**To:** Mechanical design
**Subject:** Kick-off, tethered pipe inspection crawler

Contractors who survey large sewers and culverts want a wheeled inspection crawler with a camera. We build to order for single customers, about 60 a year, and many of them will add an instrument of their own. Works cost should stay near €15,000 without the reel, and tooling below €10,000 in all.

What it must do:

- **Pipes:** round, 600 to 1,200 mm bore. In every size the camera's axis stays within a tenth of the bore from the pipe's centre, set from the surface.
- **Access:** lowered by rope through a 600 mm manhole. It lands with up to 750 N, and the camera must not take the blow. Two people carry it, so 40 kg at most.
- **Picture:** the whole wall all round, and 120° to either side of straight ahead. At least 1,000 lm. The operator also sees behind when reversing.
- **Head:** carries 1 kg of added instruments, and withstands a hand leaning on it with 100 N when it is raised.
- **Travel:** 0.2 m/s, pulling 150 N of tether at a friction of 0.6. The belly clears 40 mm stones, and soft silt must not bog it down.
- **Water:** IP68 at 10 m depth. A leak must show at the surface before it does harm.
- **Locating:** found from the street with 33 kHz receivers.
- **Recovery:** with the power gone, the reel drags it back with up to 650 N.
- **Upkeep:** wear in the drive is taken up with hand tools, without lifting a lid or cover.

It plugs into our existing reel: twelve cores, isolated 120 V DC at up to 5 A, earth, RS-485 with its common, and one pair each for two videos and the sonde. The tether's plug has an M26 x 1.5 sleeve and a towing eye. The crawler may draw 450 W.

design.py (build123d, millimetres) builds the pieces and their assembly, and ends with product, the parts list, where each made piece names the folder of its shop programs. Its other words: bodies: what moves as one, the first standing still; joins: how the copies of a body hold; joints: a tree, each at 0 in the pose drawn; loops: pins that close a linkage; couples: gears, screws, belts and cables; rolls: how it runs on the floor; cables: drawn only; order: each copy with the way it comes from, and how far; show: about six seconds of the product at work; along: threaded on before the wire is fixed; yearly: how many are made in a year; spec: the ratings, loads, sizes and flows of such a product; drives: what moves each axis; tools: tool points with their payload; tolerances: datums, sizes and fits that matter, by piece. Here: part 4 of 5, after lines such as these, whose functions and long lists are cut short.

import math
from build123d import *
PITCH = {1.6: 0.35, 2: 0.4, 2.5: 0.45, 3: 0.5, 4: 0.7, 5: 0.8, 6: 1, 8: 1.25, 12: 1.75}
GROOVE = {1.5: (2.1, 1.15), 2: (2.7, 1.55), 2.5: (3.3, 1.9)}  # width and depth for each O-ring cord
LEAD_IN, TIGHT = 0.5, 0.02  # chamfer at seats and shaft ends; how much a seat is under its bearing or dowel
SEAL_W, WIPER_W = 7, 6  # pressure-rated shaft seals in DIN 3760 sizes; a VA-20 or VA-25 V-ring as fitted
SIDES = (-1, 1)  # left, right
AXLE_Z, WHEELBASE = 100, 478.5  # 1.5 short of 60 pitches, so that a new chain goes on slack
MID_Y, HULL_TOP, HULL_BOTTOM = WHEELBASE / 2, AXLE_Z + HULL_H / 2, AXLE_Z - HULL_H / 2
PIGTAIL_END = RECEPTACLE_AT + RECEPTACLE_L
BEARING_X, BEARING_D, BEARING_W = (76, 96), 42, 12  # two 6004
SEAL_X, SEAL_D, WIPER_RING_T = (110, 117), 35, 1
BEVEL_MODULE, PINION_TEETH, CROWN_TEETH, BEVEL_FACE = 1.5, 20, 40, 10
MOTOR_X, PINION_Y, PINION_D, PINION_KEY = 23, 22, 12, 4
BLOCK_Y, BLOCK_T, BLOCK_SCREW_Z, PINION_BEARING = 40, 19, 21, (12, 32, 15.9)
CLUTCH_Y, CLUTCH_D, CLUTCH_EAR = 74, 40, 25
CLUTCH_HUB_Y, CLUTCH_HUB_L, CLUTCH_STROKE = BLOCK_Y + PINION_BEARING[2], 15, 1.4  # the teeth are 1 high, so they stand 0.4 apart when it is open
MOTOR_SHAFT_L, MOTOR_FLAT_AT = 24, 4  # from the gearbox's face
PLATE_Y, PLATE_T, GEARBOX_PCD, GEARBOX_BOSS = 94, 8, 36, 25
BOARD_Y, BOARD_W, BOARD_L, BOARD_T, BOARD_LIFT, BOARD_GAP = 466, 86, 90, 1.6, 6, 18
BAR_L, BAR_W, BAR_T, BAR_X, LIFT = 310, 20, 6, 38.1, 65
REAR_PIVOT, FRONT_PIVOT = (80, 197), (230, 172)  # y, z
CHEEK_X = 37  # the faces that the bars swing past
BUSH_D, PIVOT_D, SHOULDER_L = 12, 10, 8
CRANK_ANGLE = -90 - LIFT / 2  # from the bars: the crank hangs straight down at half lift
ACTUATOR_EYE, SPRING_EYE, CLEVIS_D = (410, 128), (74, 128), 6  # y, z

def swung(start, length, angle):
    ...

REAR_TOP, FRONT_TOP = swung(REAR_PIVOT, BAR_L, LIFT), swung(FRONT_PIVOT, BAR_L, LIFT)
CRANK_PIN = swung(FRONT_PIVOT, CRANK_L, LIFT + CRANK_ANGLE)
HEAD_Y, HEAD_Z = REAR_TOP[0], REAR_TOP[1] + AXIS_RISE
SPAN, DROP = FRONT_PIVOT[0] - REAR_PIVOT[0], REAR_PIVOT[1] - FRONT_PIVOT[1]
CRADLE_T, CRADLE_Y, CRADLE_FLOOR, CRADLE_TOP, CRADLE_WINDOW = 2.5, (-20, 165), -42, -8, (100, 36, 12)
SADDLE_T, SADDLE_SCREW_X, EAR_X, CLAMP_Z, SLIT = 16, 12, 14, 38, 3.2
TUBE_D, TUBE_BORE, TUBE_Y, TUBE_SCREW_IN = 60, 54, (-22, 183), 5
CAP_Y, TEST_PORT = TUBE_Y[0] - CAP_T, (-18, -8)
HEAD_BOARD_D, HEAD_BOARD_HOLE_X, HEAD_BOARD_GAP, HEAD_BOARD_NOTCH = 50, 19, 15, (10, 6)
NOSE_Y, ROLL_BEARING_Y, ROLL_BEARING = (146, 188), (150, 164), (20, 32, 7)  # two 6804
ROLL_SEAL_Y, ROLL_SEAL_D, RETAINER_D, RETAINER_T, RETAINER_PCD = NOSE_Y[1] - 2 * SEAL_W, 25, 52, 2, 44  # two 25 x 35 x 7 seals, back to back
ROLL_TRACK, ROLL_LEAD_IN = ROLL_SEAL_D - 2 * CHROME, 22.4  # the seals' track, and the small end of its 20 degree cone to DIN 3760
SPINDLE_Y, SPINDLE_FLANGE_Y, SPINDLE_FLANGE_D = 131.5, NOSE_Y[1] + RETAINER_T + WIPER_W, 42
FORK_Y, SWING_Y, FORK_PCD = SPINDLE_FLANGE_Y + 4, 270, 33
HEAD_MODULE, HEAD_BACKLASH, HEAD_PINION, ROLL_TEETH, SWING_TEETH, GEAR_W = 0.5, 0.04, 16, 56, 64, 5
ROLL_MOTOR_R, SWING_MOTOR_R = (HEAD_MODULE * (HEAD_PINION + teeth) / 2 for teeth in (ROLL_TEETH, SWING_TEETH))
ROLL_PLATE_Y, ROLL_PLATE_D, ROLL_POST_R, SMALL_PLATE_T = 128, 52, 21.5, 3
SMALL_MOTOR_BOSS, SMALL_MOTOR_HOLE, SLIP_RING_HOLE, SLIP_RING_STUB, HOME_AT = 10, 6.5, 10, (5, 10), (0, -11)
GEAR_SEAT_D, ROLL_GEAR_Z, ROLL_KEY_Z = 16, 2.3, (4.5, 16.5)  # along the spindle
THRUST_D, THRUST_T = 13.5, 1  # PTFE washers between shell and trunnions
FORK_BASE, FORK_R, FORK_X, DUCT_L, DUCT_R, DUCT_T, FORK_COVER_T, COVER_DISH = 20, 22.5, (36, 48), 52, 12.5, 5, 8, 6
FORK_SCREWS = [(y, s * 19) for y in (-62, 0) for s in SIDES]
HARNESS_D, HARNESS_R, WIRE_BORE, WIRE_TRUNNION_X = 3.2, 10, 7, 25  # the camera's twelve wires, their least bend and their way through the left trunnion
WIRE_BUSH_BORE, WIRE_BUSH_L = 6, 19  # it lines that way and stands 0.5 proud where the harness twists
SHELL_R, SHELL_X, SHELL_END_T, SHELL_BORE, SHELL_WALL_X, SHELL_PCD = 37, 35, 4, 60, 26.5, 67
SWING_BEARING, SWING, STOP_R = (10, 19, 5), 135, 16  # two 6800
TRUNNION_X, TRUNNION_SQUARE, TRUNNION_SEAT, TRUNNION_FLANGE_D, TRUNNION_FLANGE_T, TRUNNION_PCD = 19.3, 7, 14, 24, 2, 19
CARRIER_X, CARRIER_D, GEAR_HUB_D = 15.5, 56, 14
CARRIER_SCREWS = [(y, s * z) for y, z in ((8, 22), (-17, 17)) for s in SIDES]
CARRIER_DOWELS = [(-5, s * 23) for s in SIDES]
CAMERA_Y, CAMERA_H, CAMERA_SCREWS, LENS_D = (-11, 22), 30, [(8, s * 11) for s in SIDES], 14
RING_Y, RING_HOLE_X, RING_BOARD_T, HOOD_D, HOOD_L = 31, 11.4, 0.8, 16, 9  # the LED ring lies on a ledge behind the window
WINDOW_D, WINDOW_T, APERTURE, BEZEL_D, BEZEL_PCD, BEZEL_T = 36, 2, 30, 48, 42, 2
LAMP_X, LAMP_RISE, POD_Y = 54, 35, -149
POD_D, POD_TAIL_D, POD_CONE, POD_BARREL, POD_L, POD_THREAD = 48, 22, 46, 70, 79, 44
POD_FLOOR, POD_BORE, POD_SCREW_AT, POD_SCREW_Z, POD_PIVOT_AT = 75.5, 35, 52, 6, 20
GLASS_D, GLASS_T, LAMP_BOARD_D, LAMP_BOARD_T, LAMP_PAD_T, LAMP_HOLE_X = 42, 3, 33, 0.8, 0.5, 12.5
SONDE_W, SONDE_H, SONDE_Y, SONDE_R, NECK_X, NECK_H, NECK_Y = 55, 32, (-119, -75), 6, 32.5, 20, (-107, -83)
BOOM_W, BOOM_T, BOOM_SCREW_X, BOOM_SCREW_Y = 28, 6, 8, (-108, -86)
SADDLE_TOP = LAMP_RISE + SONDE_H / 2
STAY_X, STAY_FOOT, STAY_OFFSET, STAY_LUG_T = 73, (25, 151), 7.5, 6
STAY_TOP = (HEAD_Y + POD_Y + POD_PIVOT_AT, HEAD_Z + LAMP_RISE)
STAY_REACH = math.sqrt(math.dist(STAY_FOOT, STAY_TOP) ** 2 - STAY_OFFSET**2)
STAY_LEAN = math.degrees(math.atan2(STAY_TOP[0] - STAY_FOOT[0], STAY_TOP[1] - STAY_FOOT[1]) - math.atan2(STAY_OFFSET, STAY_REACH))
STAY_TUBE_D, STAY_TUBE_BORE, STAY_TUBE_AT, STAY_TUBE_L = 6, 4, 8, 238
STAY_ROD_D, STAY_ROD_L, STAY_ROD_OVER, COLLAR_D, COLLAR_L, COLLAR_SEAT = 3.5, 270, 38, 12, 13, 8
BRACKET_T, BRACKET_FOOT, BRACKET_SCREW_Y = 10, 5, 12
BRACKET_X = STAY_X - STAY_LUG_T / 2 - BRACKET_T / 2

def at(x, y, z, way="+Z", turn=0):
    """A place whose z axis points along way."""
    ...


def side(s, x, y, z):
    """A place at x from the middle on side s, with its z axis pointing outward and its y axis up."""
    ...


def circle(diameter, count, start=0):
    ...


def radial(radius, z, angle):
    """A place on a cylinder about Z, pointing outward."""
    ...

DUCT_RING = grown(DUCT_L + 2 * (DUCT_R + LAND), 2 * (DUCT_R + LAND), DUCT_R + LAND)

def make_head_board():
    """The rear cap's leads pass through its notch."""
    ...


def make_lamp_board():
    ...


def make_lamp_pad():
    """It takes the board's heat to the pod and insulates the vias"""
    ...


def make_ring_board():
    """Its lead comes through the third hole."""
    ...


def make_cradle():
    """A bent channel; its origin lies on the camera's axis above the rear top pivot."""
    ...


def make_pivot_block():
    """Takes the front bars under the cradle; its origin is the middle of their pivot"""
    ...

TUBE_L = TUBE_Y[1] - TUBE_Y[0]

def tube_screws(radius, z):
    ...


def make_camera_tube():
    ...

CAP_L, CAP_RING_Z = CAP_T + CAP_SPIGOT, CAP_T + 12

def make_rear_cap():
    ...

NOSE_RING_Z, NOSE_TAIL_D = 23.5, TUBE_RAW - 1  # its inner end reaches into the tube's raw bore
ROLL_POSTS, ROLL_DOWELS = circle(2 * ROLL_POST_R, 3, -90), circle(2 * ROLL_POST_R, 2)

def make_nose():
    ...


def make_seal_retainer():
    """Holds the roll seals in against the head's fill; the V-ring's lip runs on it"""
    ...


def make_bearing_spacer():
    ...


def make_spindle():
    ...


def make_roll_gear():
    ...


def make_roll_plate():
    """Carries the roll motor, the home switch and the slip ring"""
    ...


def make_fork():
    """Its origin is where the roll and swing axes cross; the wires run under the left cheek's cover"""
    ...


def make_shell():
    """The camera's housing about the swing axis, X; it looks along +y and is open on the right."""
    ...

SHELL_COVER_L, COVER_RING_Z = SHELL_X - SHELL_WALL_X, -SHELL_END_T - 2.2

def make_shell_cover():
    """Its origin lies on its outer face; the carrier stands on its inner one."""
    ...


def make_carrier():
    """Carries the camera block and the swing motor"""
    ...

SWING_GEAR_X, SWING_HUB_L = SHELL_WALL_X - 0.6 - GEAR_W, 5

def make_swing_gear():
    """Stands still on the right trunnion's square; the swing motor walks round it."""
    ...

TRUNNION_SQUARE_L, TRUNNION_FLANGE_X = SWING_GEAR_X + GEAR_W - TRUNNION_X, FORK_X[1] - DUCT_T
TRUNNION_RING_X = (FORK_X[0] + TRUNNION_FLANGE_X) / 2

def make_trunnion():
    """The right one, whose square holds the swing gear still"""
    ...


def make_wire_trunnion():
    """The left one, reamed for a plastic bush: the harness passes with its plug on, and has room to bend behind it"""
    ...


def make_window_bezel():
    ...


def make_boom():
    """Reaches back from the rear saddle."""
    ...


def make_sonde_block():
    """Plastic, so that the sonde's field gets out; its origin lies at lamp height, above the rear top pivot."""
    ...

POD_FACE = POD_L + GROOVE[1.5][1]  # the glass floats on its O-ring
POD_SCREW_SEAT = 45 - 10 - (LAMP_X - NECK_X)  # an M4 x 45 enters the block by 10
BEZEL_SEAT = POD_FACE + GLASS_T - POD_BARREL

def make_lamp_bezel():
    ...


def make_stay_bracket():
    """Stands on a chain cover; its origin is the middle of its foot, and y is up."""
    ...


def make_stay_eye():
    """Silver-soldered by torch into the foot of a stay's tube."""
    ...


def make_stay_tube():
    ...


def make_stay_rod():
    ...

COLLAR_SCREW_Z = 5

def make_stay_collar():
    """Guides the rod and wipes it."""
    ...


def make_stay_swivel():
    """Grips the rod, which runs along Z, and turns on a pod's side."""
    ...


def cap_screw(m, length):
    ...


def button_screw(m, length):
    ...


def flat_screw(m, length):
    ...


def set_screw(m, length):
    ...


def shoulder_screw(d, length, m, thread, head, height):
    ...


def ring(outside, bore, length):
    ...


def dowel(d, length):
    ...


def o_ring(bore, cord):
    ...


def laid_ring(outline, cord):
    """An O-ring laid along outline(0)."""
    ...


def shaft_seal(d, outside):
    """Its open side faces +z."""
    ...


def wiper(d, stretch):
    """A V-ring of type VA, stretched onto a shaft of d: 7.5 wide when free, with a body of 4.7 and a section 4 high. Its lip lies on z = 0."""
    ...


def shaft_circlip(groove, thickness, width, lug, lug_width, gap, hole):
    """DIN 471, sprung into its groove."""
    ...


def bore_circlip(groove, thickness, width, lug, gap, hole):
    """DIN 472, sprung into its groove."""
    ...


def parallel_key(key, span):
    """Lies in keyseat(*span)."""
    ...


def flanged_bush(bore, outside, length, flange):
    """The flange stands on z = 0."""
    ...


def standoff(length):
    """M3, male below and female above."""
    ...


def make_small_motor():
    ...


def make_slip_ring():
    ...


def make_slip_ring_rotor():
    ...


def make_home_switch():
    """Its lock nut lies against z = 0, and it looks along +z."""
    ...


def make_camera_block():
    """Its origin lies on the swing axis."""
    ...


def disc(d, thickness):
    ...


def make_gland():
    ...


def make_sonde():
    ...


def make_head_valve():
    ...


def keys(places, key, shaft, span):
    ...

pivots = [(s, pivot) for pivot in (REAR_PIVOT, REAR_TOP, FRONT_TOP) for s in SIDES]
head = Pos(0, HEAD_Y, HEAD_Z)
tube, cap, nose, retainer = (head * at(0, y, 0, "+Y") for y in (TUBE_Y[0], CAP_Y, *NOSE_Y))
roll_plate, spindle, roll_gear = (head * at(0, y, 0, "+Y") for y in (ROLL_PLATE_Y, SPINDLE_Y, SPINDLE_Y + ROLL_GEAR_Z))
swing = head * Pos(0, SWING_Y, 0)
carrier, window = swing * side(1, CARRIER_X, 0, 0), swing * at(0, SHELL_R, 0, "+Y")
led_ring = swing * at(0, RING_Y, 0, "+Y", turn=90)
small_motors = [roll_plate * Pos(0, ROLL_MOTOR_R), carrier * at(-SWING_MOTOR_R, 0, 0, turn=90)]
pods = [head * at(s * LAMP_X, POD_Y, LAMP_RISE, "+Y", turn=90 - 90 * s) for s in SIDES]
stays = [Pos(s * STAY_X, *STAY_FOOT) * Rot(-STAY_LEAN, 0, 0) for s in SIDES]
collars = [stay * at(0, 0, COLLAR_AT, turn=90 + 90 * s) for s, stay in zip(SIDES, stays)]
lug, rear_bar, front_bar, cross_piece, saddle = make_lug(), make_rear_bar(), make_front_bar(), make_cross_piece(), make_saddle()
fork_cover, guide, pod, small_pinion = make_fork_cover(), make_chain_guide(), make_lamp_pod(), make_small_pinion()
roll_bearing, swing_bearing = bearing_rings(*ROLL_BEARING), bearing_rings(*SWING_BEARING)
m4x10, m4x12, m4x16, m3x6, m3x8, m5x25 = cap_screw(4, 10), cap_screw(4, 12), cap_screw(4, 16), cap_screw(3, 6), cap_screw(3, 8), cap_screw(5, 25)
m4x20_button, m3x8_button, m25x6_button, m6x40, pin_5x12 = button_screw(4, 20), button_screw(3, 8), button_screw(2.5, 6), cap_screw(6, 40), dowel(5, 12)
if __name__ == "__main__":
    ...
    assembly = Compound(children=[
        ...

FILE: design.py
        *[side(s, BAR_X, *pivot) * Rot(180, 0, 0) * flanged_bush(PIVOT_D, BUSH_D, BAR_T + 1, 18) for s, pivot in pivots],  # Bar bush
        *[side(s, CHEEK_X, *pivot) * shoulder_screw(PIVOT_D, SHOULDER_L, 8, 13, 16, 7) for s, pivot in pivots],  # Pivot screw

        head * make_cradle(),  # Cradle-1
        *[head * at(0, y, 0, "-Y") * saddle for y in (0, SPAN)],  # Saddle
        *[head * at(EAR_X, y, CLAMP_Z, "+X") * cap_screw(4, 25) for y in (0, SPAN)],  # Clamp screw
        *[head * at(s * SADDLE_SCREW_X, 0, CRADLE_FLOOR - CRADLE_T, "-Z") * button_screw(5, 10) for s in SIDES],  # Saddle screw
        Pos(0, *FRONT_TOP) * make_pivot_block(),  # Pivot block-1
        *[head * at(s * SADDLE_SCREW_X, SPAN, CRADLE_FLOOR - 12.5, "-Z") * cap_screw(5, 20) for s in SIDES],  # Pivot block screw
        tube * make_camera_tube(),  # Camera tube-1
        *[tube * place * m3x8_button for z in (TUBE_SCREW_IN, TUBE_L - TUBE_SCREW_IN) for place in tube_screws(TUBE_D / 2, z)],  # Tube screw
        *[place * o_ring(50, 2) for place in (cap * Pos(0, 0, CAP_RING_Z), nose * Pos(0, 0, NOSE_RING_Z))],  # Tube O-ring
        cap * make_rear_cap(),  # Rear cap-1
        cap * at(*TEST_PORT, 0, "-Z") * make_head_valve(),  # Head valve-1
        *[cap * Pos(s * HEAD_BOARD_HOLE_X, 0, CAP_L) * standoff(HEAD_BOARD_GAP) for s in SIDES],  # Head board standoff
        cap * Pos(0, 0, CAP_L + HEAD_BOARD_GAP) * make_head_board(),  # Head board-1
        *[cap * Pos(s * HEAD_BOARD_HOLE_X, 0, CAP_L + HEAD_BOARD_GAP + BOARD_T) * m3x6 for s in SIDES],  # Head board screw
        nose * make_nose(),  # Nose-1
        *[head * at(0, y, 0, "+Y") * roll_bearing[0] for y in ROLL_BEARING_Y],  # Roll bearing inner ring
        *[head * at(0, y, 0, "+Y") * roll_bearing[1] for y in ROLL_BEARING_Y],  # Roll bearing outer ring
        head * at(0, ROLL_BEARING_Y[0] + ROLL_BEARING[2], 0, "+Y") * make_bearing_spacer(),  # Bearing spacer-1
        head * at(0, ROLL_BEARING_Y[0] - 1.25, 0, "+Y") * bore_circlip(33.7, 1.2, 3.2, 5.4, 6.6, 2.5),  # Nose circlip-1
        *[head * at(0, ROLL_SEAL_Y + SEAL_W, 0, way) * shaft_seal(ROLL_TRACK, SEAL_D) for way in ("-Y", "+Y")],  # Roll seal
        retainer * make_seal_retainer(),  # Seal retainer-1
        *[retainer * Pos(x, y, RETAINER_T) * m25x6_button for x, y in circle(RETAINER_PCD, 4)],  # Seal retainer screw
        retainer * Pos(0, 0, RETAINER_T) * wiper(ROLL_SEAL_D, 1),  # Roll wiper-1
        spindle * make_spindle(),  # Spindle-1
        roll_gear * make_roll_gear(),  # Roll gear-1
        keys([spindle], PINION_KEY, GEAR_SEAT_D, ROLL_KEY_Z)[0] * parallel_key(PINION_KEY, ROLL_KEY_Z),  # Roll key-1
        roll_gear * at(0, 0, -1.05, turn=180) * shaft_circlip(15.2, 1, 2.2, 3.7, 3.6, 3.4, 1.7),  # Spindle circlip-1
        roll_gear * Pos(HOME_AT) * dowel(3, 2),  # Home magnet-1
        roll_plate * Pos(HOME_AT) * make_home_switch(),  # Home switch-1
        *[roll_plate * Pos(spot) * dowel(3, 24) for spot in ROLL_DOWELS],  # Roll dowel
        *[nose * at(x, y, 0, "-Z") * standoff(NOSE_Y[0] - ROLL_PLATE_Y - SMALL_PLATE_T) for x, y in ROLL_POSTS],  # Roll standoff
        roll_plate * make_roll_plate(),  # Roll plate-1
        *[roll_plate * at(x, y, 0, "-Z") * m3x8 for x, y in ROLL_POSTS],  # Roll plate screw
        roll_plate * make_slip_ring(),  # Slip ring-1
        roll_plate * make_slip_ring_rotor(),  # Slip ring rotor-1
        spindle * Pos(0, 0, LEAD_IN) * ring(8.2, SLIP_RING_STUB[0] - 0.2, 6),  # Slip ring sleeve-1
        *[roll_plate * at(s * SLIP_RING_HOLE, 0, -2, "-Z") * cap_screw(2.5, 5) for s in SIDES],  # Slip ring screw
        *[place * make_small_motor() for place in small_motors],  # Head motor
        *[place * Rot(0, 0, 180 / HEAD_PINION) * small_pinion for place in small_motors],  # Head motor pinion
        *[place * Pos(s * SMALL_MOTOR_HOLE, 0, SMALL_PLATE_T) * cap_screw(1.6, 6) for place in small_motors for s in SIDES],  # Head motor screw
        swing * make_fork(),  # Fork-1
        head * at(0, FORK_Y + GROOVE[1.5][1] / 2, 0, "+Y") * o_ring(12, 1.5),  # Spindle O-ring-1
        *[spindle * at(x, y, SPINDLE_FLANGE_Y - SPINDLE_Y, "-Z") * flat_screw(3, 10) for x, y in circle(FORK_PCD, 4, 45)],  # Spindle screw
        *[swing * side(s, FORK_X[1], 0, 0) * Rot(0, 0, 90 - 90 * s) * fork_cover for s in SIDES],  # Fork cover
        *[swing * side(s, FORK_X[1] - GROOVE[1.5][1] / 2, -DUCT_L / 2, 0) * laid_ring(DUCT_RING, 1.5) for s in SIDES],  # Fork O-ring
        *[swing * side(s, FORK_X[1] + FORK_COVER_T, y, z) * button_screw(2.5, 12) for s in SIDES for y, z in FORK_SCREWS],  # Fork screw
        swing * side(-1, WIRE_TRUNNION_X, 0, 0) * make_wire_trunnion(),  # Wire trunnion-1
        swing * side(-1, WIRE_TRUNNION_X - 0.5, 0, 0) * ring(WIRE_BORE, WIRE_BUSH_BORE, WIRE_BUSH_L),  # Wire bush-1
        swing * side(1, TRUNNION_X, 0, 0) * make_trunnion(),  # Trunnion-1
        *[swing * side(s, TRUNNION_RING_X, 0, 0) * o_ring(11, 1.5) for s in SIDES],  # Trunnion O-ring
        *[swing * side(s, TRUNNION_FLANGE_X + TRUNNION_FLANGE_T, y, z) * m25x6_button for s in SIDES for y, z in circle(TRUNNION_PCD, 2, 90)],  # Trunnion screw
        *[swing * side(s, SHELL_X + 0.05, 0, 0) * ring(THRUST_D, SWING_BEARING[0] + 0.1, THRUST_T) for s in SIDES],  # Thrust washer
        swing * side(-1, FORK_X[1] - DUCT_T - 10, -STOP_R, 0) * dowel(3, 10),  # Stop pin-1
        swing * side(1, SWING_GEAR_X, 0, 0) * make_swing_gear(),  # Swing gear-1
        swing * make_shell(),  # Shell-1
        *[swing * side(s, SHELL_WALL_X, 0, 0) * swing_bearing[0] for s in SIDES],  # Swing bearing inner ring
        *[swing * side(s, SHELL_WALL_X, 0, 0) * swing_bearing[1] for s in SIDES],  # Swing bearing outer ring
        *[swing * side(s, SHELL_X - GROOVE[1.5][0] / 2, 0, 0) * o_ring(10, 1.5) for s in SIDES],  # Swing O-ring
        swing * side(1, SHELL_X, 0, 0) * make_shell_cover(),  # Shell cover-1
        swing * side(1, SHELL_X + COVER_RING_Z, 0, 0) * o_ring(57, 1.5),  # Shell O-ring-1
        *[swing * side(1, SHELL_X, y, z) * flat_screw(2.5, 10) for y, z in circle(SHELL_PCD, 4, 45)],  # Shell screw
        carrier * make_carrier(),  # Carrier-1
        *[carrier * Pos(spot) * dowel(3, 16) for spot in CARRIER_DOWELS],  # Carrier dowel
        *[carrier * Pos(x, y, SMALL_PLATE_T) * ring(6, 3.2, SHELL_WALL_X - CARRIER_X - SMALL_PLATE_T) for x, y in CARRIER_SCREWS],  # Carrier spacer
        *[carrier * at(x, y, 0, "-Z") * cap_screw(3, 16) for x, y in CARRIER_SCREWS],  # Carrier screw
        swing * make_camera_block(),  # Camera block-1
        *[carrier * Pos(x, y, SMALL_PLATE_T) * cap_screw(2, 6) for x, y in CAMERA_SCREWS],  # Camera screw
        led_ring * make_ring_board(),  # Ring board-1
        *[led_ring * Pos(s * RING_HOLE_X, 0, RING_BOARD_T) * cap_screw(2, 4) for s in SIDES],  # Ring board screw
        window * Pos(0, 0, 0.2 - WINDOW_T - HOOD_L) * ring(HOOD_D, LENS_D - 0.2, HOOD_L),  # Lens hood-1
        window * Pos(0, 0, -WINDOW_T) * disc(WINDOW_D, WINDOW_T),  # Window-1
        window * Pos(0, 0, -WINDOW_T - GROOVE[1.5][1] / 2) * o_ring(APERTURE + 1, 1.5),  # Window O-ring-1
        window * make_window_bezel(),  # Window bezel-1
        *[window * Pos(x, y, BEZEL_T) * m25x6_button for x, y in circle(BEZEL_PCD, 4, 45)],  # Bezel screw

        head * Pos(0, 0, SADDLE_TOP) * make_boom(),  # Boom-1
        *[head * Pos(s * BOOM_SCREW_X, 0, SADDLE_TOP + BOOM_T) * m4x12 for s in SIDES],  # Boom screw
        head * Pos(0, 0, LAMP_RISE) * make_sonde_block(),  # Sonde block-1
        *[head * Pos(s * BOOM_SCREW_X, y, SADDLE_TOP + BOOM_T) * button_screw(4, 16) for s in SIDES for y in BOOM_SCREW_Y],  # Sonde block screw
        head * at(0, SONDE_Y[1], LAMP_RISE, "+Y") * make_sonde(),  # Sonde-1
        *[place * pod for place in pods],  # Lamp pod
        *[place * at(POD_SCREW_SEAT, s * POD_SCREW_Z, POD_SCREW_AT, "+X") * cap_screw(4, 45) for place in pods for s in SIDES],  # Pod screw
        *[place * at(0, 0, 0, "-Z") * make_gland() for place in pods],  # Lamp gland
        *[place * at(0, 0, POD_FLOOR, turn=90) * make_lamp_pad() for place in pods],  # Lamp pad
        *[place * at(0, 0, POD_FLOOR + LAMP_PAD_T, turn=90) * make_lamp_board() for place in pods],  # Lamp board
        *[place * Pos(0, s * LAMP_HOLE_X, POD_FLOOR + LAMP_PAD_T + LAMP_BOARD_T) * m25x6_button for place in pods for s in SIDES],  # Lamp board screw
        *[place * Pos(0, 0, POD_L + GROOVE[1.5][1] / 2) * o_ring(38, 1.5) for place in pods],  # Lamp O-ring
        *[place * Pos(0, 0, POD_FACE) * disc(GLASS_D, GLASS_T) for place in pods],  # Lamp glass
        *[place * Pos(0, 0, POD_FACE + GLASS_T - BEZEL_SEAT) * make_lamp_bezel() for place in pods],  # Lamp bezel
        *[side(s, BRACKET_X, STAY_FOOT[0], HULL_TOP) * make_stay_bracket() for s in SIDES],  # Stay bracket
        *[at(s * BRACKET_X, STAY_FOOT[0] + e * BRACKET_SCREW_Y, HULL_TOP + BRACKET_FOOT) * m4x12 for s in SIDES for e in SIDES],  # Bracket screw
        *[stay * make_stay_eye() for stay in stays],  # Stay eye
        *[stay * Pos(0, 0, STAY_TUBE_AT) * make_stay_tube() for stay in stays],  # Stay tube
        *[place * make_stay_collar() for place in collars],  # Stay collar
        *[place * radial(STAY_TUBE_D / 2 + 3, COLLAR_SCREW_Z, 0) * set_screw(3, 3) for place in collars],  # Collar screw
        *[stay * Pos(0, 0, STAY_REACH + STAY_ROD_OVER - STAY_ROD_L) * make_stay_rod() for stay in stays],  # Stay rod
        *[stay * Pos(0, 0, STAY_REACH) * make_stay_swivel() for stay in stays],  # Stay swivel
        *[stay * at(0, -STAY_ROD_D / 2 - 4, STAY_REACH, "-Y") * set_screw(3, 4) for stay in stays],  # Swivel set screw
        *[side(s, STAY_X - STAY_LUG_T / 2, *pivot) * shoulder_screw(5, STAY_LUG_T, 4, 8, 9, 4) for pivot in (STAY_FOOT, STAY_TOP) for s in SIDES],  # Stay screw
    ])


# ======== Product

ALU, X, Y, Z = "aluminium 6061-T6", [1, 0, 0], [0, 1, 0], [0, 0, 1]
UP, DOWN, FORE, AFT, LEFT, RIGHT = Z, [0, 0, -1], Y, [0, -1, 0], [-1, 0, 0], X
HANDS = ((1, "left", LEFT, RIGHT), (2, "right", RIGHT, LEFT))  # copy number, name, outward, inward
BAR_WAY, STAY_WAY = [0, *swung((0, 0), 1, LIFT)], [0, *swung((0, 0), 1, 90 - STAY_LEAN)]
CRANK_WAY = [0, *swung((0, 0), 1, LIFT + CRANK_ANGLE)]
ACTUATOR_WAY, SPRING_WAY = (list(Vector(0, CRANK_PIN[0] - y, CRANK_PIN[1] - z).normalized()) for y, z in (ACTUATOR_EYE, SPRING_EYE))
SWING_AT = [0, HEAD_Y + SWING_Y, HEAD_Z]


def copies(name, last, first=1):
    return [f"{name}-{k}" for k in range(first, last + 1)]


def each(number, *names):
    return [f"{name}-{number}" for name in names]


def made(material, finish, *names, **more):
    return {name: {"folder": name.lower().replace(" ", "_"), "material": material, "finish": finish, **more} for name in names}


def standard(size, *names):
    return {name: {"bought": size} for name in names}


def bought(name, what, material, finish, grams, *threads, **more):
    return {name: {"bought": what, "material": material, "finish": finish, "grams": grams, **({"threads": list(threads)} if threads else {}), **more}}


def thread(male, d, pitch, start, end, x=0, y=0):
    return {"male": male, "d": d, "pitch": pitch, "from": [x, y, start], "to": [x, y, end]}


def tapped_at(d, start, end):
    return {"male": False, "d": d, "pitch": PITCH[d], "from": start, "to": end}


def put(names, way=None, travel=30):
    names = [names] if isinstance(names, str) else names
    return {"put": names, "from": way, "travel": travel} if way else {"put": names}


def by_path(names, *moves):
    return {"put": [names] if isinstance(names, str) else names, "path": list(moves)}


def group(name, *steps):
    return {"group": name, "steps": list(steps)}


def rings(name, number):
    return each(number, f"{name} inner ring", f"{name} outer ring")


def hinge(name, on, point, axis, **more):
    return {"name": name, "type": "hinge", "on": on, "moves": name, "at": list(point), "axis": axis, **more}


def slide(name, on, point, axis, travel):
    return {"name": name, "type": "slide", "on": on, "moves": name, "at": list(point), "axis": axis, "range": travel}


def lead(d, finish, *points):
    """A cable through (body, x, y, z), with a direction after it where the neighbours don't give it."""
    through = []
    for k, (body, x, y, z, *way) in enumerate(points):
        here, before, after = Vector(x, y, z), Vector(points[max(k - 1, 0)][1:4]), Vector(points[min(k + 1, len(points) - 1)][1:4])
        slope = sum((step.normalized() for step in (here - before, after - here) if step.length), Vector()).normalized()
        through.append([body, [x, y, z], way[0] if way else [round(v, 3) for v in slope]])
    return {"d": d, "finish": finish, "through": through}


def on(body, *points):
    return [(body, *point) for point in points]


def in_head(body, *points):
    return [(body, x, HEAD_Y + y, HEAD_Z + z, *way) for x, y, z, *way in points]


DRIVE_MOTOR = "planetary gear motor 42 mm, 48 V 90 W, 74:1, 47 rpm, 12 N m, with encoder"
CLUTCH = "electromagnetic tooth clutch 40 mm, 12 V 6 W, 12 N m, with splined hub and return springs, open when unpowered"
PIGTAIL = "moulded tether pigtail, 300 V 10 A: a sealed 8-pin plug with locking sleeve and bend relief, two branch leads and a 12-pin receptacle on a slack lead"
ACTUATOR = "electric linear actuator 12 V, 1000 N, 3.5 mm/s, stroke 50, self-locking, with end switches, Hall encoder and adjustable clevis"
GAS_SPRING = "gas spring with eyes 6/15, stroke 60, length 185, 150 N"
HEAD_MOTOR = "planetary gear motor 16 mm, 12 V 2 W, 128:1, 0.3 N m (0.4 peak), with encoder, slip clutch and a pinion of 16 teeth, module 0.5"
SLIP_RING = "capsule slip ring 12.5 mm, 12 ways, 2 A"
REAR_CAMERA = "sealed rear-view camera 36 mm, 12 V 2 W, with LED ring and isolated video output"
PINION_BEARING_NAME = "double-row angular contact ball bearing 3201-2RS, 12 x 32 x 15.9"

PIECES = {
    **made(ALU, "#c9c6b8 anodised aluminium", "Hull", "Lid", "Rear plate", "Lift base", "Pivot post", "Lift rest"),
    **made(ALU, "#24262b anodised aluminium", "Chain cover", "Camera stand", "Fork", "Fork cover", "Shell", "Shell cover", "Stay bracket", "Stay swivel"),
    **made(ALU, "#3a3c40 anodised aluminium", "Inner hub", "Wheel spacer", "Rim half"),
    **made(ALU, "#5c6350 anodised aluminium", "Lamp pod", threads=[thread(True, POD_THREAD, 1, POD_BARREL + 2, POD_L)]),
    **made(ALU, "#5c6350 anodised aluminium", "Lamp bezel", threads=[thread(False, POD_THREAD, 1, 0, 9)]),
    **made(ALU, "#d4d6d8 anodised aluminium", "Rear bar", "Front bar", "Cross piece", "Cross rod", "Pivot block", "Saddle", "Camera tube", "Rear cap", "Nose", "Boom"),
    **made(ALU, "aluminium", "Bearing block", "Motor plate", "Lug", "Cartridge spacer", "Bearing spacer", "Roll plate", "Carrier"),
    **made("stainless steel 303", "stainless steel", "Axle sleeve", "Crank"),
    **made("stainless steel 316", "stainless steel", "Rear axle", "Front axle", "Cartridge", "Rock shaft", "Spindle", "Trunnion", "Wire trunnion", "Adjuster cap"),
    **made("stainless steel 304", "stainless steel", "Tow plate", "Tow lug", "Guard", "Guard foot", "Cradle", "Seal retainer", "Window bezel"),
    **made("stainless steel 304", "blackened steel", "Stay tube", "Stay rod", "Stay collar"),
    **made("steel C45", "blackened steel", "Pinion shaft", "Clevis pin"),
    **made("mild steel S235", "zinc steel", "Ballast"),
    **made("brass C360", "brass", "Roll gear", "Swing gear", "Stay eye"),
    **made("acetal (POM)", "white plastic", "Chain guide", "Chain shoe"),
    **made("acetal (POM)", "black plastic", "Sonde block"),
    **made("rubber NBR", "#37383b rubber", "Inner tyre"),
    **made("FR4", "green", "Power board", "Drive board", "Control board", "Head board"),
    **made("FR4", "white", "Lamp board", "Ring board"),
    **standard("ISO4762 M1.6x6", "Head motor screw"),
    **standard("ISO4762 M2x4", "Ring board screw"),
    **standard("ISO4762 M2x6", "Camera screw"),
    **standard("ISO4762 M2.5x5", "Slip ring screw"),
    **standard("ISO4762 M3x6", "Board screw", "Head board screw"),
    **standard("ISO4762 M3x8", "Roll plate screw"),
    **standard("ISO4762 M3x10", "Clutch screw", "Resistor screw"),
    **standard("ISO4762 M3x16", "Carrier screw"),
    **standard("ISO4762 M3x18", "Converter screw"),
    **standard("ISO4762 M4x6", "Earth screw"),
    **standard("ISO4762 M4x10", "Stand screw", "Motor screw"),
    **standard("ISO4762 M4x12", "Cartridge screw", "Boom screw", "Bracket screw"),
    **standard("ISO4762 M4x16", "Cover screw", "Block screw"),
    **standard("ISO4762 M4x25", "Clamp screw"),
    **standard("ISO4762 M4x45", "Pod screw"),
    **standard("ISO4762 M5x10", "Retainer screw"),
    **standard("ISO4762 M5x16", "Base screw", "Guard screw"),
    **standard("ISO4762 M5x20", "Pivot block screw"),
    **standard("ISO4762 M5x25", "Lug screw"),
    **standard("ISO4762 M6x12", "Shaft screw"),
    **standard("ISO4762 M6x40", "Wheel bolt"),
    **standard("ISO4762 M8x16", "Hub bolt"),
    **standard("ISO7380 M2.5x6", "Seal retainer screw", "Trunnion screw", "Bezel screw", "Lamp board screw"),
    **standard("ISO7380 M2.5x12", "Fork screw"),
    **standard("ISO7380 M3x8", "Tube screw"),
    **standard("ISO7380 M4x8", "Guide screw", "Rotor screw"),
    **standard("ISO7380 M4x10", "Tow screw"),
    **standard("ISO7380 M4x16", "Bar screw", "Sonde block screw"),
    **standard("ISO7380 M4x20", "Lid screw", "Clip screw"),
    **standard("ISO7380 M5x10", "Saddle screw"),
    **standard("ISO7380 M5x16", "Rear screw"),
    **standard("ISO10642 M2.5x10", "Shell screw"),
    **standard("ISO10642 M3x10", "Spindle screw"),
    **standard("ISO10642 M5x16", "Ballast screw"),
    **standard("ISO4026 M3x3", "Collar screw"),
    **standard("ISO4026 M3x4", "Swivel set screw"),
    **standard("ISO4026 M4x6", "Stand set screw"),
    **standard("ISO4026 M6x40", "Shoe screw"),
    **standard("ISO2338 3x10", "Stop pin"),
    **standard("ISO2338 3x16", "Carrier dowel"),
    **standard("ISO2338 3x24", "Roll dowel"),

    **standard("ISO2338 5x12", "Lid dowel", "Cover dowel", "Base dowel", "Block dowel"),
    **standard("ISO2338 5x24", "Crank pin"),
    **standard("DIN6799 5", "E-clip"),
    **standard("BEARING 6004", "Axle bearing inner ring", "Axle bearing outer ring"),
    **standard("BEARING 6804", "Roll bearing inner ring", "Roll bearing outer ring"),
    **standard("BEARING 6800", "Swing bearing inner ring", "Swing bearing outer ring"),
    **standard("MAGNET 3x2", "Home magnet"),
    **standard("ORING 7x2", "Lug O-ring"),
    **standard("ORING 10x1.5", "Swing O-ring"),
    **standard("ORING 11x1.5", "Trunnion O-ring"),
    **standard("ORING 12x1.5", "Spindle O-ring"),
    **standard("ORING 31x1.5", "Window O-ring"),
    **standard("ORING 38x1.5", "Lamp O-ring"),
    **standard("ORING 50x2", "Tube O-ring"),
    **standard("ORING 54x2", "Cartridge O-ring"),
    **standard("ORING 57x1.5", "Shell O-ring"),
    **standard("ORING 66x2.5", "Rear O-ring"),
    **bought("Lid O-ring", "O-ring 405 x 2.5, NBR", "rubber NBR", "black rubber", 8),
    **bought("Cover O-ring", "O-ring 370 x 2.5, NBR", "rubber NBR", "black rubber", 7),
    **bought("Base O-ring", "O-ring 84 x 2, NBR", "rubber NBR", "black rubber", 1),
    **bought("Fork O-ring", "O-ring 62 x 1.5, NBR", "rubber NBR", "black rubber", 0.4),
    **bought("Axle seal", "rotary shaft seal 20 x 35 x 7, pressure type with a short supported lip, rated 5 bar, nbr, stainless spring", "rubber", "black rubber", 10),
    **bought("Shaft seal", "rotary shaft seal 15 x 26 x 7, pressure type with a short supported lip, rated 5 bar, nbr, stainless spring", "rubber", "black rubber", 5),
    **bought("Roll seal", "rotary shaft seal 25 x 35 x 7, pressure type with a short supported lip, rated 5 bar, nbr, stainless spring", "rubber", "black rubber", 8),
    **bought("Grit wiper", "V-ring VA-20, NBR", "rubber NBR", "black rubber", 1.6),
    **bought("Roll wiper", "V-ring VA-25, NBR", "rubber NBR", "black rubber", 2),
    **bought("Shaft scraper", "PTFE washer 15 x 30 x 1", "PTFE", "white plastic", 1.2),  # it keeps grit out of the outer seal
    **bought("Adjuster seal", "bonded seal M6, 6.7 x 11 x 1, stainless with an NBR lip", "stainless steel 316", "stainless steel", 0.4),
    **bought("Wiper ring", "shim ring DIN 988 25 x 35 x 1, stainless", "stainless steel 304", "stainless steel", 3.7),
    **bought("Thrust washer", "PTFE washer 10 x 13.5 x 1", "PTFE", "white plastic", 0.2),
    **bought("Slip ring sleeve", "silicone tube 5 x 8, 6 long", "silicone", "white rubber", 0.2),  # it drives the rotor without loading it sideways
    **bought("Lamp pad", "thermal pad 33 x 0.5, ceramic-filled silicone, 3 W/mK, die-cut", "silicone", "grey rubber", 1),
    **bought("Lens hood", "black silicone tube 14 x 16, 9 long", "silicone", "black rubber", 0.5),  # it bears on the window and keeps the LEDs out of the lens
    **bought("Head valve", "nitrogen fill valve M5 with sealing ring and cap, stainless", "stainless steel 304", "stainless steel", 5, thread(True, 5, 0.8, 0, -5)),
    **bought("Cartridge circlip", "bore circlip DIN 472 42 x 1.75, groove 44.5 x 1.85", "spring steel", "blackened steel", 5.4, flexible=True),
    **bought("Nose circlip", "bore circlip DIN 472 32 x 1.2, groove 33.7 x 1.3", "spring steel", "blackened steel", 2.3, flexible=True),
    **bought("Axle circlip", "shaft circlip DIN 471 20 x 1.2, groove 19 x 1.3, stainless", "stainless spring steel 301", "stainless steel", 1.3, flexible=True),
    **bought("Spindle circlip", "shaft circlip DIN 471 16 x 1, groove 15.2 x 1.1, stainless", "stainless spring steel 301", "stainless steel", 0.7, flexible=True),
    **bought("Pinion circlip", "shaft circlip DIN 471 12 x 1, groove 11.5 x 1.1", "spring steel", "blackened steel", 0.5, flexible=True),
    **bought("Rear key", "parallel key DIN6885 A 6 x 6 x 28", "steel C45", "steel", 7.5),
    **bought("Front key", "parallel key DIN6885 A 6 x 6 x 14", "steel C45", "steel", 3.6),
    **bought("Hub key", "parallel key DIN6885 A 6 x 6 x 18, stainless", "stainless steel 316", "stainless steel", 4.7),
    **bought("Pinion key", "parallel key DIN6885 A 4 x 4 x 12", "steel C45", "steel", 1.4),
    **bought("Roll key", "parallel key DIN6885 A 4 x 4 x 12", "steel C45", "steel", 1.4),
    **bought("Hub washer", "large washer ISO 7093 M8, 24 x 2", "stainless steel 304", "stainless steel", 6.2),
    **bought("Shaft washer", "large washer ISO 7093 M6, 18 x 1.6", "stainless steel 304", "stainless steel", 2.8),
    **bought("Rotor washer", "penny washer M4, 16 x 1", "stainless steel 304", "stainless steel", 1.5),
    **bought("Retainer washer", "penny washer M5, 20 x 1.2", "stainless steel 304", "stainless steel", 2.8),
    **bought("Rock shaft bush", "flanged plain bush 15 x 17 x 9, flange 23, plastic", "plastic", "dark grey plastic", 1),
    **bought("Wire bush", "plain sleeve bush 6 x 7 x 19, plastic", "plastic", "dark grey plastic", 0.3),
    **bought("Bar bush", "flanged plain bush 10 x 12 x 7, flange 18, plastic", "plastic", "dark grey plastic", 0.6),
    **bought("Pivot screw", "shoulder screw 10 x 8, M8, stainless", "stainless steel 304", "stainless steel", 19, thread(True, 8, 1.25, -2.75, -13)),
    **bought("Stay screw", "shoulder screw 5 x 6, M4, stainless", "stainless steel 304", "stainless steel", 3.4, thread(True, 4, 0.7, -1.6, -8)),
    **bought("Board foot", "male-female hexagon standoff M3 x 6", "brass", "nickel", 1.3, thread(True, 3, 0.5, 0, -6), thread(False, 3, 0.5, 6, 1)),
    **bought("Board standoff", "male-female hexagon standoff M3 x 18", "brass", "nickel", 3.9, thread(True, 3, 0.5, 0, -6), thread(False, 3, 0.5, 18, 11)),
    **bought("Head board standoff", "male-female hexagon standoff M3 x 15", "brass", "nickel", 3.2, thread(True, 3, 0.5, 0, -6), thread(False, 3, 0.5, 15, 8)),
    **bought("Roll standoff", "male-female hexagon standoff M3 x 15", "brass", "nickel", 3.2, thread(True, 3, 0.5, 0, -6), thread(False, 3, 0.5, 15, 8)),
    **bought("Carrier spacer", "aluminium spacer 3.2 x 6 x 8", "aluminium", "aluminium", 0.4),
    **bought("Loom clip", "P-clip 18 mm, band 12 wide, rubber-lined steel", "stainless steel 304", "stainless steel", 10),
    **bought("Earth washer", "serrated lock washer DIN 6798 A 4.3", "stainless steel 304", "stainless steel", 0.2),
    **bought("Earth terminal", "crimp ring terminal M4, 1.5 mm2, tinned", "copper", "nickel", 0.6),
    **bought("Outer tyre", "foam-filled tyre 200 x 58, block tread, for a 100 mm split rim", "rubber", "#2c2c2a rubber", 560),
    **bought("Chain", "roller chain 05B-1, simplex, 138 pitches", "steel", "grey steel", 200),
    **bought("Sprocket", "sprocket 05B-1, 18 teeth, bore 20, keyway 6", "steel C45", "steel", 66),
    **bought("Crown wheel", "bevel gear, module 1.5, 40 teeth, 2:1, hardened, bore 20, keyway 6", "steel C45", "blackened steel", 133),
    **bought("Bevel pinion", "bevel gear, module 1.5, 20 teeth, 2:1, hardened, bore 12, keyway 4", "steel C45", "blackened steel", 40),
    **bought("Pinion bearing inner ring", PINION_BEARING_NAME, "bearing steel 100Cr6", "steel", 18),
    **bought("Pinion bearing outer ring", PINION_BEARING_NAME, "bearing steel 100Cr6", "steel", 40),
    **bought("Drive motor", DRIVE_MOTOR, "steel", "dark grey paint", 790, *[thread(False, 4, 0.7, 0, -8, x, y) for x, y in circle(GEARBOX_PCD, 4, 45)]),
    **bought("Drive motor shaft", DRIVE_MOTOR, "steel", "steel", 30, thread(False, 4, 0.7, MOTOR_SHAFT_L, MOTOR_SHAFT_L - 10)),
    **bought("Clutch coil", CLUTCH, "steel", "zinc steel", 95),
    **bought("Clutch rotor", CLUTCH, "steel", "blackened steel", 70),
    **bought("Clutch armature", CLUTCH, "steel", "blackened steel", 60),
    **bought("Clutch hub", CLUTCH, "steel", "blackened steel", 50),
    **bought("Actuator", ACTUATOR, "aluminium", "grey paint", 420),
    **bought("Actuator rod", ACTUATOR, "stainless steel 304", "stainless steel", 90),
    **bought("Lift gas spring", GAS_SPRING, "mild steel S235", "black paint", 53),
    **bought("Lift gas spring rod", GAS_SPRING, "steel C45", "chrome", 27),
    **bought("Converter 48 V", "half-brick DC/DC converter, 120 V in, 48 V 400 W out, baseplate cooled", "aluminium", "black plastic", 115),
    **bought("Converter 12 V", "quarter-brick DC/DC converter, 120 V in, 12 V 100 W out, baseplate cooled", "aluminium", "black plastic", 70),
    **bought("Brake resistor", "thick-film power resistor TO-247, 68 ohm, 100 W, insulated base", "plastic", "black plastic", 6),
    **bought("Home switch", "Hall switch M5 x 0.5, 3 to 24 V, open collector, with lock nut", "stainless steel 304", "stainless steel", 3, thread(True, 5, 0.5, SMALL_PLATE_T + 1, 0)),
    **bought("Head motor", HEAD_MOTOR, "steel", "steel", 38, *[thread(False, 1.6, 0.35, 0, -4, s * SMALL_MOTOR_HOLE) for s in SIDES]),
    **bought("Head motor pinion", HEAD_MOTOR, "steel", "steel", 3),
    **bought("Slip ring", SLIP_RING, "plastic", "black plastic", 6),
    **bought("Slip ring rotor", SLIP_RING, "plastic", "black plastic", 2),
    **bought("Camera block", "zoom camera block 1080p, 4x, 12 V 2 W, video on one pair, serial control", "plastic", "black plastic", 55,
             *[tapped_at(2, [CARRIER_X, y, z], [CARRIER_X - 4.5, y, z]) for y, z in CAMERA_SCREWS]),
    **bought("Window", "sapphire window 36 x 2", "glass", "clear", 8),
    **bought("Lamp glass", "toughened glass disc 42 x 3", "glass", "clear", 10),
    **bought("Lamp gland", "brass cable gland M12 x 1.5, IP68", "brass", "#3c4036 steel", 12, thread(True, 12, 1.5, 0, -6)),
    **bought("Sonde", "locating sonde 33 kHz, 12 V 0.5 W, M12 barrel", "plastic", "white plastic", 14, thread(True, 12, 1.75, 0, -24)),
    **bought("Rear camera", REAR_CAMERA, "aluminium", "#9a9a9c aluminium", 120),
    **bought("Rear camera ring", REAR_CAMERA, "aluminium", "#4b1d63 anodised aluminium", 15),
    **bought("Panel socket", "circular connector M12 A, 8 pins, panel, front mount, IP68, 30 V, 2 A", "brass", "nickel", 22, thread(True, 16, 1.5, 0, -8), thread(False, 12, 1, 5, -4)),
    **bought("Cable plug", "moulded cable plug M12 A, 8 pins, straight, IP68, 30 V, 2 A", "plastic", "light grey plastic", 14, thread(True, 12, 1, 0, -8)),
    **bought("Bulkhead connector", "sealed bulkhead connector with O-ring, 8 pins, 300 V 10 A, M20 x 1.5", "brass", "brass", 70, thread(True, 20, 1.5, 0, -12), thread(True, 26, 1.5, 6, 18)),
    **bought("Tether plug", PIGTAIL, "plastic", "#45483c plastic", 260, thread(False, 26, 1.5, 0, 12)),
    **bought("Tether junction", PIGTAIL, "plastic", "#45483c plastic", 190, thread(True, 26, 1.5, PIGTAIL_END, PIGTAIL_END + 12)),
    **bought("Tether end", "sealed tether plug, 12 pins, 300 V 10 A, with locking sleeve, towing eye and bend relief", "plastic", "#45483c plastic", 280, thread(False, 26, 1.5, 0, 12)),
    **bought("Fill valve", "nitrogen fill valve M10 x 1 with sealing ring and cap", "brass", "brass", 14, thread(True, 10, 1, 0, -7)),
}

BODIES = {"frame": ["Hull-1"]}
JOINTS, COUPLES, LOOPS = [], [], []
JOINS = [[f"Inner tyre-{k}", f"Inner hub-{k}", "overmould"] for k in range(1, 5)]
for k, hand, outward, inward in HANDS:
    s = outward[0]
    for n, name, shaft, key, y in ((k, f"{hand} wheels", f"Rear axle-{k}", f"Rear key-{k}", 0), (k + 2, f"{hand} front wheel", f"Front axle-{k}", f"Front key-{k}", WHEELBASE)):
        BODIES[name] = [shaft, key, *each(n, "Axle bearing inner ring", "Grit wiper", "Axle sleeve", "Sprocket", "Hub key", "Axle circlip", "Inner hub", "Inner tyre", "Hub washer",
                                          "Hub bolt", "Wheel spacer", "Rim half", "Outer tyre"),
                        *each(n + 4, "Axle bearing inner ring", "Axle circlip", "Rim half"), *copies("Wheel bolt", 4 * n, 4 * n - 3)]
        JOINTS.append(hinge(name, "frame", (s * BEARING_X[1], y, AXLE_Z), X))
        JOINS += [[f"Axle bearing inner ring-{j}", shaft, "press"] for j in (n, n + 4)] + [[f"Grit wiper-{n}", shaft, "press"]]
        JOINS += [[f"Axle seal-{j}", f"Cartridge-{n}", "press"] for j in (n, n + 4)] + [[*each(n, "Wiper ring", "Cartridge"), "glue"]]  # the glue is retaining compound
    BODIES[f"{hand} wheels"].append(f"Crown wheel-{k}")
    BODIES[f"{hand} pinion"] = [*each(k, "Pinion shaft", "Bevel pinion", "Pinion key", "Pinion bearing inner ring", "Pinion circlip", "Clutch hub", "Clutch rotor", "Rotor washer", "Rotor screw",
                                      "Drive motor shaft"), f"Pinion key-{k + 2}"]
    BODIES[f"{hand} clutch"] = [f"Clutch armature-{k}"]
    BODIES[f"{hand} stay"] = each(k, "Stay tube", "Stay eye", "Stay collar", "Collar screw")
    BODIES[f"{hand} stay rod"] = each(k, "Stay rod", "Stay swivel", "Swivel set screw")
    JOINTS += [hinge(f"{hand} pinion", "frame", (s * MOTOR_X, BLOCK_Y, AXLE_Z), Y),
               slide(f"{hand} clutch", f"{hand} pinion", (s * MOTOR_X, CLUTCH_Y, AXLE_Z), Y, [-CLUTCH_STROKE, 0]),
               hinge(f"{hand} stay", "frame", (s * STAY_X, *STAY_FOOT), X),
               slide(f"{hand} stay rod", f"{hand} stay", (s * STAY_X, *STAY_FOOT), STAY_WAY, [-140, 10])]
    COUPLES += [{"follows": f"{hand} pinion", "drive": f"{hand} wheels", "ratio": -s * CROWN_TEETH / PINION_TEETH, "between": each(k, "Bevel pinion", "Crown wheel")},
                {"follows": f"{hand} front wheel", "drive": f"{hand} wheels", "between": [f"Sprocket-{k + 2}", f"Sprocket-{k}"], "belt": f"Chain-{k}"}]
    LOOPS.append({"between": [f"{hand} stay rod", "cradle"], "at": [s * STAY_X, *STAY_TOP], "axis": X})
    # The bevel pinion has a k6 transition fit: its key takes the torque, the shaft's head and the bearing hold it endwise
    JOINS += [[*each(k, "Pinion bearing inner ring", "Pinion shaft"), "press"], [f"Pinion bearing outer ring-{k}", "Bearing block-1", "press"],
              [*each(k, "Bevel pinion", "Pinion shaft"), "press"], [f"Rock shaft bush-{k}", "Lift base-1", "press"],
              [f"Shaft seal-{k}", "Lift base-1", "press"], [f"Shaft seal-{k + 2}", "Lift base-1", "press"], [f"Block dowel-{k}", "Hull-1", "press"],
              [f"Crank pin-{k}", "Crank-1", "press"], [f"Crank pin-{k}", "Rock shaft-1", "press"], [f"Lid dowel-{k}", "Hull-1", "press"], [f"Base dowel-{k}", "Lid-1", "press"],
              [f"Cover dowel-{k}", "Hull-1", "press"], [f"Cover dowel-{k + 2}", "Hull-1", "press"],
              [f"Bar bush-{k}", f"Rear bar-{k}", "press"], [f"Bar bush-{k + 2}", f"Rear bar-{k}", "press"], [f"Bar bush-{k + 4}", f"Front bar-{k}", "press"],
              [f"Saddle-{k}", "Camera tube-1", "clamp"], [f"Roll bearing outer ring-{k}", "Nose-1", "press"],
              [f"Roll dowel-{k}", "Nose-1", "press"], [f"Carrier dowel-{k}", "Shell cover-1", "press"], [f"Guard foot-{k}", "Guard-1", "weld"],
              [f"Swing bearing outer ring-{k}", ("Shell-1", "Shell cover-1")[k - 1], "glue"], [*each(k, "Stay eye", "Stay tube"), "solder"]]
JOINS += [["Roll seal-1", "Nose-1", "press"], ["Roll seal-2", "Nose-1", "press"], ["Roll wiper-1", "Spindle-1", "press"], ["Stop pin-1", "Fork-1", "press"], ["Home magnet-1", "Roll gear-1", "glue"],
          ["Tow lug-1", "Tow plate-1", "weld"], ["Slip ring sleeve-1", "Slip ring rotor-1", "press"], ["Slip ring sleeve-1", "Spindle-1", "press"],
          ["Lens hood-1", "Camera block-1", "press"], ["Wire bush-1", "Wire trunnion-1", "press"]]

BODIES.update({
    "lift": ["Rock shaft-1", "Crank-1", "Cross piece-2", "Clevis pin-3", "E-clip-3", *copies("Crank pin", 2), *copies("Front bar", 2), *copies("Bar screw", 10, 7),
             *copies("Shaft washer", 2), *copies("Shaft screw", 2), *copies("Bar bush", 6, 5)],
    "rear bars": [*copies("Rear bar", 2), "Cross piece-1", "Cross rod-1", *copies("Bar screw", 6), *copies("Bar bush", 4)],
    "actuator": ["Actuator-1"], "actuator rod": ["Actuator rod-1"], "gas spring": ["Lift gas spring-1"], "gas spring rod": ["Lift gas spring rod-1"],
    "cradle": [*each(1, "Cradle", "Pivot block", "Camera tube", "Rear cap", "Head board", "Nose", "Bearing spacer", "Nose circlip", "Seal retainer", "Roll plate", "Slip ring",
                     "Head motor", "Home switch", "Head valve", "Boom", "Sonde block", "Sonde"),
               *[copy for name in ("Saddle", "Clamp screw", "Saddle screw", "Pivot block screw", "Tube O-ring", "Head board standoff", "Head board screw", "Roll bearing outer ring", "Roll seal",
                                   "Roll dowel", "Slip ring screw", "Head motor screw", "Boom screw", "Lamp pod", "Lamp gland", "Lamp pad", "Lamp board", "Lamp O-ring", "Lamp glass", "Lamp bezel")
                 for copy in copies(name, 2)],
               *copies("Tube screw", 8), *copies("Roll standoff", 3), *copies("Roll plate screw", 3), *copies("Seal retainer screw", 4), *copies("Sonde block screw", 4), *copies("Pod screw", 4),
               *copies("Lamp board screw", 4), *copies("Panel socket", 6, 5), *copies("Cable plug", 6, 5), *copies("Pivot screw", 6, 3), *copies("Stay screw", 4, 3)],
    "head roll": [*each(1, "Spindle", "Roll gear", "Roll key", "Spindle circlip", "Home magnet", "Slip ring rotor", "Slip ring sleeve", "Roll wiper", "Fork", "Spindle O-ring", "Stop pin",
                        "Trunnion", "Wire trunnion", "Wire bush", "Swing gear"),
                  *[copy for name in ("Roll bearing inner ring", "Fork cover", "Fork O-ring", "Trunnion O-ring", "Thrust washer", "Swing bearing inner ring") for copy in copies(name, 2)],
                  *copies("Spindle screw", 4), *copies("Trunnion screw", 4), *copies("Fork screw", 8)],
    "roll pinion": ["Head motor pinion-1"],
    "head swing": [*each(1, "Shell", "Shell cover", "Shell O-ring", "Carrier", "Camera block", "Ring board", "Lens hood", "Window", "Window O-ring", "Window bezel"), "Head motor-2",
                   *[copy for name in ("Swing bearing outer ring", "Swing O-ring", "Carrier dowel", "Camera screw", "Ring board screw") for copy in copies(name, 2)],
                   *[copy for name in ("Shell screw", "Carrier spacer", "Carrier screw", "Bezel screw") for copy in copies(name, 4)], *copies("Head motor screw", 4, 3)],
    "swing pinion": ["Head motor pinion-2"],
})
JOINTS += [
    hinge("lift", "frame", (0, *FRONT_PIVOT), X, range=[-LIFT, 0]),
    hinge("rear bars", "frame", (0, *REAR_PIVOT), X, range=[-LIFT, 0]),
    hinge("cradle", "rear bars", (0, *REAR_TOP), X, range=[0, LIFT]),
    hinge("actuator", "frame", (0, *ACTUATOR_EYE), X),
    slide("actuator rod", "actuator", (0, *CRANK_PIN), ACTUATOR_WAY, [-0.3, 49.7]),
    hinge("gas spring", "frame", (0, *SPRING_EYE), X),
    slide("gas spring rod", "gas spring", (0, *CRANK_PIN), SPRING_WAY, [-55, 4]),
    hinge("head roll", "cradle", SWING_AT, Y),
    hinge("roll pinion", "cradle", (0, HEAD_Y + ROLL_PLATE_Y, HEAD_Z - ROLL_MOTOR_R), Y),
    hinge("head swing", "head roll", SWING_AT, X, range=[-SWING, SWING]),
    hinge("swing pinion", "head swing", (CARRIER_X, SWING_AT[1] - SWING_MOTOR_R, HEAD_Z), X),
]
LOOPS += [{"between": [body, "lift"], "at": [0, *pin], "axis": X} for body, pin in (("cradle", FRONT_TOP), ("actuator rod", CRANK_PIN), ("gas spring rod", CRANK_PIN))]
COUPLES += [{"follows": "roll pinion", "drive": "head roll", "ratio": -ROLL_TEETH / HEAD_PINION, "between": ["Head motor pinion-1", "Roll gear-1"]},
            {"follows": "swing pinion", "drive": "head swing", "ratio": SWING_TEETH / HEAD_PINION, "between": ["Head motor pinion-2", "Swing gear-1"]}]


def cartridge_steps(n, shaft, outward, inward):
    return group(f"cartridge {n}",
                 group(f"axle {n}", put(shaft), put(rings("Axle bearing", n), inward, 60), put(f"Cartridge spacer-{n}", outward, 70),
                       put(rings("Axle bearing", n + 4), outward, 60)),
                 put(f"Cartridge-{n}"), put(f"@axle {n}", inward, 90), put(f"Cartridge circlip-{n}", inward, 50),
                 put(f"Axle seal-{n}", outward, 50), put(f"Axle seal-{n + 4}", outward, 50), put(f"Wiper ring-{n}", outward, 35))


def side_steps(k, hand, outward, inward):
    both = (k, k + 2)
    return group(f"{hand} side",
                 cartridge_steps(k, f"Rear axle-{k}", outward, inward), cartridge_steps(k + 2, f"Front axle-{k}", outward, inward),
                 put(f"Chain cover-{k}"), put([f"Cartridge O-ring-{n}" for n in both], outward, 10), *[put(f"@cartridge {n}", outward, 50) for n in both],
                 put([copy for n in both for copy in copies("Cartridge screw", 4 * n, 4 * n - 3)], outward, 20),
                 put([f"Axle sleeve-{n}" for n in both], inward, 50), put(each(k, "Rear key", "Front key"), UP, 8), put([f"Sprocket-{n}" for n in both], inward, 40),
                 put(copies("Chain guide", 2 * k, 2 * k - 1), inward, 15), put(copies("Guide screw", 4 * k, 4 * k - 3), inward, 15), put(f"Chain shoe-{k}", inward, 15),
                 {"put": [f"Chain-{k}"], "in_place": "wound"}, put(f"Shoe screw-{k}", UP, 25), put(f"Adjuster seal-{k}", UP, 25), put(f"Adjuster cap-{k}", UP, 25),
                 put(f"Crown wheel-{k}", inward, 25), put([f"Axle circlip-{n}" for n in both], inward, 10), put(f"Cover O-ring-{k}", inward, 35))


def wheel_steps(n, outward, inward):
    return [put(f"Grit wiper-{n}", outward, 35), put(f"Axle circlip-{n + 4}", outward, 30), put(f"Hub key-{n}", UP, 10),
            group(f"inner wheel {n}", put(f"Inner hub-{n}"), put(f"Inner tyre-{n}", outward, 60)), put(f"@inner wheel {n}", outward, 80),
            put(f"Hub washer-{n}", outward, 25), put(f"Hub bolt-{n}", outward, 35), put(f"Wheel spacer-{n}", outward, 40),
            group(f"outer wheel {n}", put(f"Outer tyre-{n}"), put(f"Rim half-{n}", inward, 35), put(f"Rim half-{n + 4}", outward, 35)), put(f"@outer wheel {n}", outward, 40),
            put(copies("Wheel bolt", 4 * n, 4 * n - 3), outward, 70)]


def strut_steps(k, name):
    return group(name.lower(), put(each(1, name, f"{name} rod")), put(f"Lug-{k}", UP, 25), put(f"Clevis pin-{k}", LEFT, 45), put(f"E-clip-{k}", FORE, 10))


def radial_screws(first):
    return [put(f"Tube screw-{first + k}", [x, 0, -y], 12) for k, (x, y) in enumerate(circle(2, 4, 45))]


DRIVE_STEPS = group(
    "drive",
    group("pinion block", put("Bearing block-1"), *[put(rings("Pinion bearing", k), AFT, 20) for k in (1, 2)], put("Retainer washer-1", AFT, 10), put("Retainer screw-1", AFT, 15),
          *[step for k in (1, 2) for step in (group(f"pinion {k}", put(f"Pinion shaft-{k}"), put(f"Pinion key-{k}", DOWN, 8), put(f"Bevel pinion-{k}", FORE, 55)), put(f"@pinion {k}", AFT, 40))],
          by_path(copies("Pinion key", 4, 3), [0, 0, -3], [0, 20, 0]), *[put(each(k, "Clutch hub", "Clutch armature"), FORE, 20) for k in (1, 2)], put(copies("Pinion circlip", 2), FORE, 10)),
    put("Motor plate-1"), *[put(each(k, "Drive motor", "Drive motor shaft"), FORE, 30) for k in (1, 2)], put(copies("Motor screw", 8), AFT, 20),
    *[put(each(k, "Clutch coil", "Clutch rotor"), AFT, 30) for k in (1, 2)], put(copies("Clutch screw", 4), AFT, 15),
    put(copies("Rotor washer", 2), AFT, 10), put(copies("Rotor screw", 2), AFT, 15), put("@pinion block", AFT, 20))
LID_STEPS = group(
    "lid",
    group("lift base", put("Lift base-1"), *[by_path(f"Rock shaft bush-{k}", [12 * inward[0], 0, 0], [0, 0, -40]) for k, hand, outward, inward in HANDS], put("Crank-1", DOWN, 40),
          put("Rock shaft-1", RIGHT, 90), put(copies("Crank pin", 2), CRANK_WAY, 70), *[put(f"Shaft seal-{n}", outward, 25) for k, hand, outward, inward in HANDS for n in (k, k + 2)],
          put("Base O-ring-1", DOWN, 35)),
    strut_steps(1, "Lift gas spring"), strut_steps(2, "Actuator"),
    put("Lid-1"), put(copies("Base dowel", 2), UP, 10), put("@lift base", UP, 35), put(copies("Base screw", 4), DOWN, 25), put(copies("Panel socket", 4), UP, 15),
    put(copies("Lug O-ring", 4), UP, 5), put(["Pivot post-1", "Lift rest-1"], UP, 10), put("@actuator", DOWN, 30), put("@lift gas spring", DOWN, 30), put(copies("Lug screw", 4), DOWN, 30),
    put("Clevis pin-3", LEFT, 30), put("E-clip-3", FORE, 10))
SHELL_STEPS = group(
    "shell",
    group("carrier", put("Carrier-1"), put(each(2, "Head motor", "Head motor pinion"), LEFT, 15), put(copies("Head motor screw", 4, 3), RIGHT, 15),
          put("Camera block-1", LEFT, 35), put(copies("Camera screw", 2), RIGHT, 15), put("Swing gear-1", RIGHT, 15)),
    group("shell cover", put("Shell cover-1"), put("Swing O-ring-2", RIGHT, 10), put(rings("Swing bearing", 2), LEFT, 10), put("Shell O-ring-1", LEFT, 10), put(copies("Carrier dowel", 2), LEFT, 10),
          put(copies("Carrier spacer", 4), LEFT, 10), put("@carrier", LEFT, 20), put(copies("Carrier screw", 4), LEFT, 45)),
    put("Shell-1"), put("Swing O-ring-1", LEFT, 10), put(rings("Swing bearing", 1), RIGHT, 70), put("@shell cover", RIGHT, 60), put(copies("Shell screw", 4), RIGHT, 15),
    put("Ring board-1", FORE, 10), put(copies("Ring board screw", 2), FORE, 15), put("Lens hood-1", FORE, 15),
    put("Window O-ring-1", FORE, 10), put("Window-1", FORE, 10), put("Window bezel-1", FORE, 10), put(copies("Bezel screw", 4), FORE, 10))
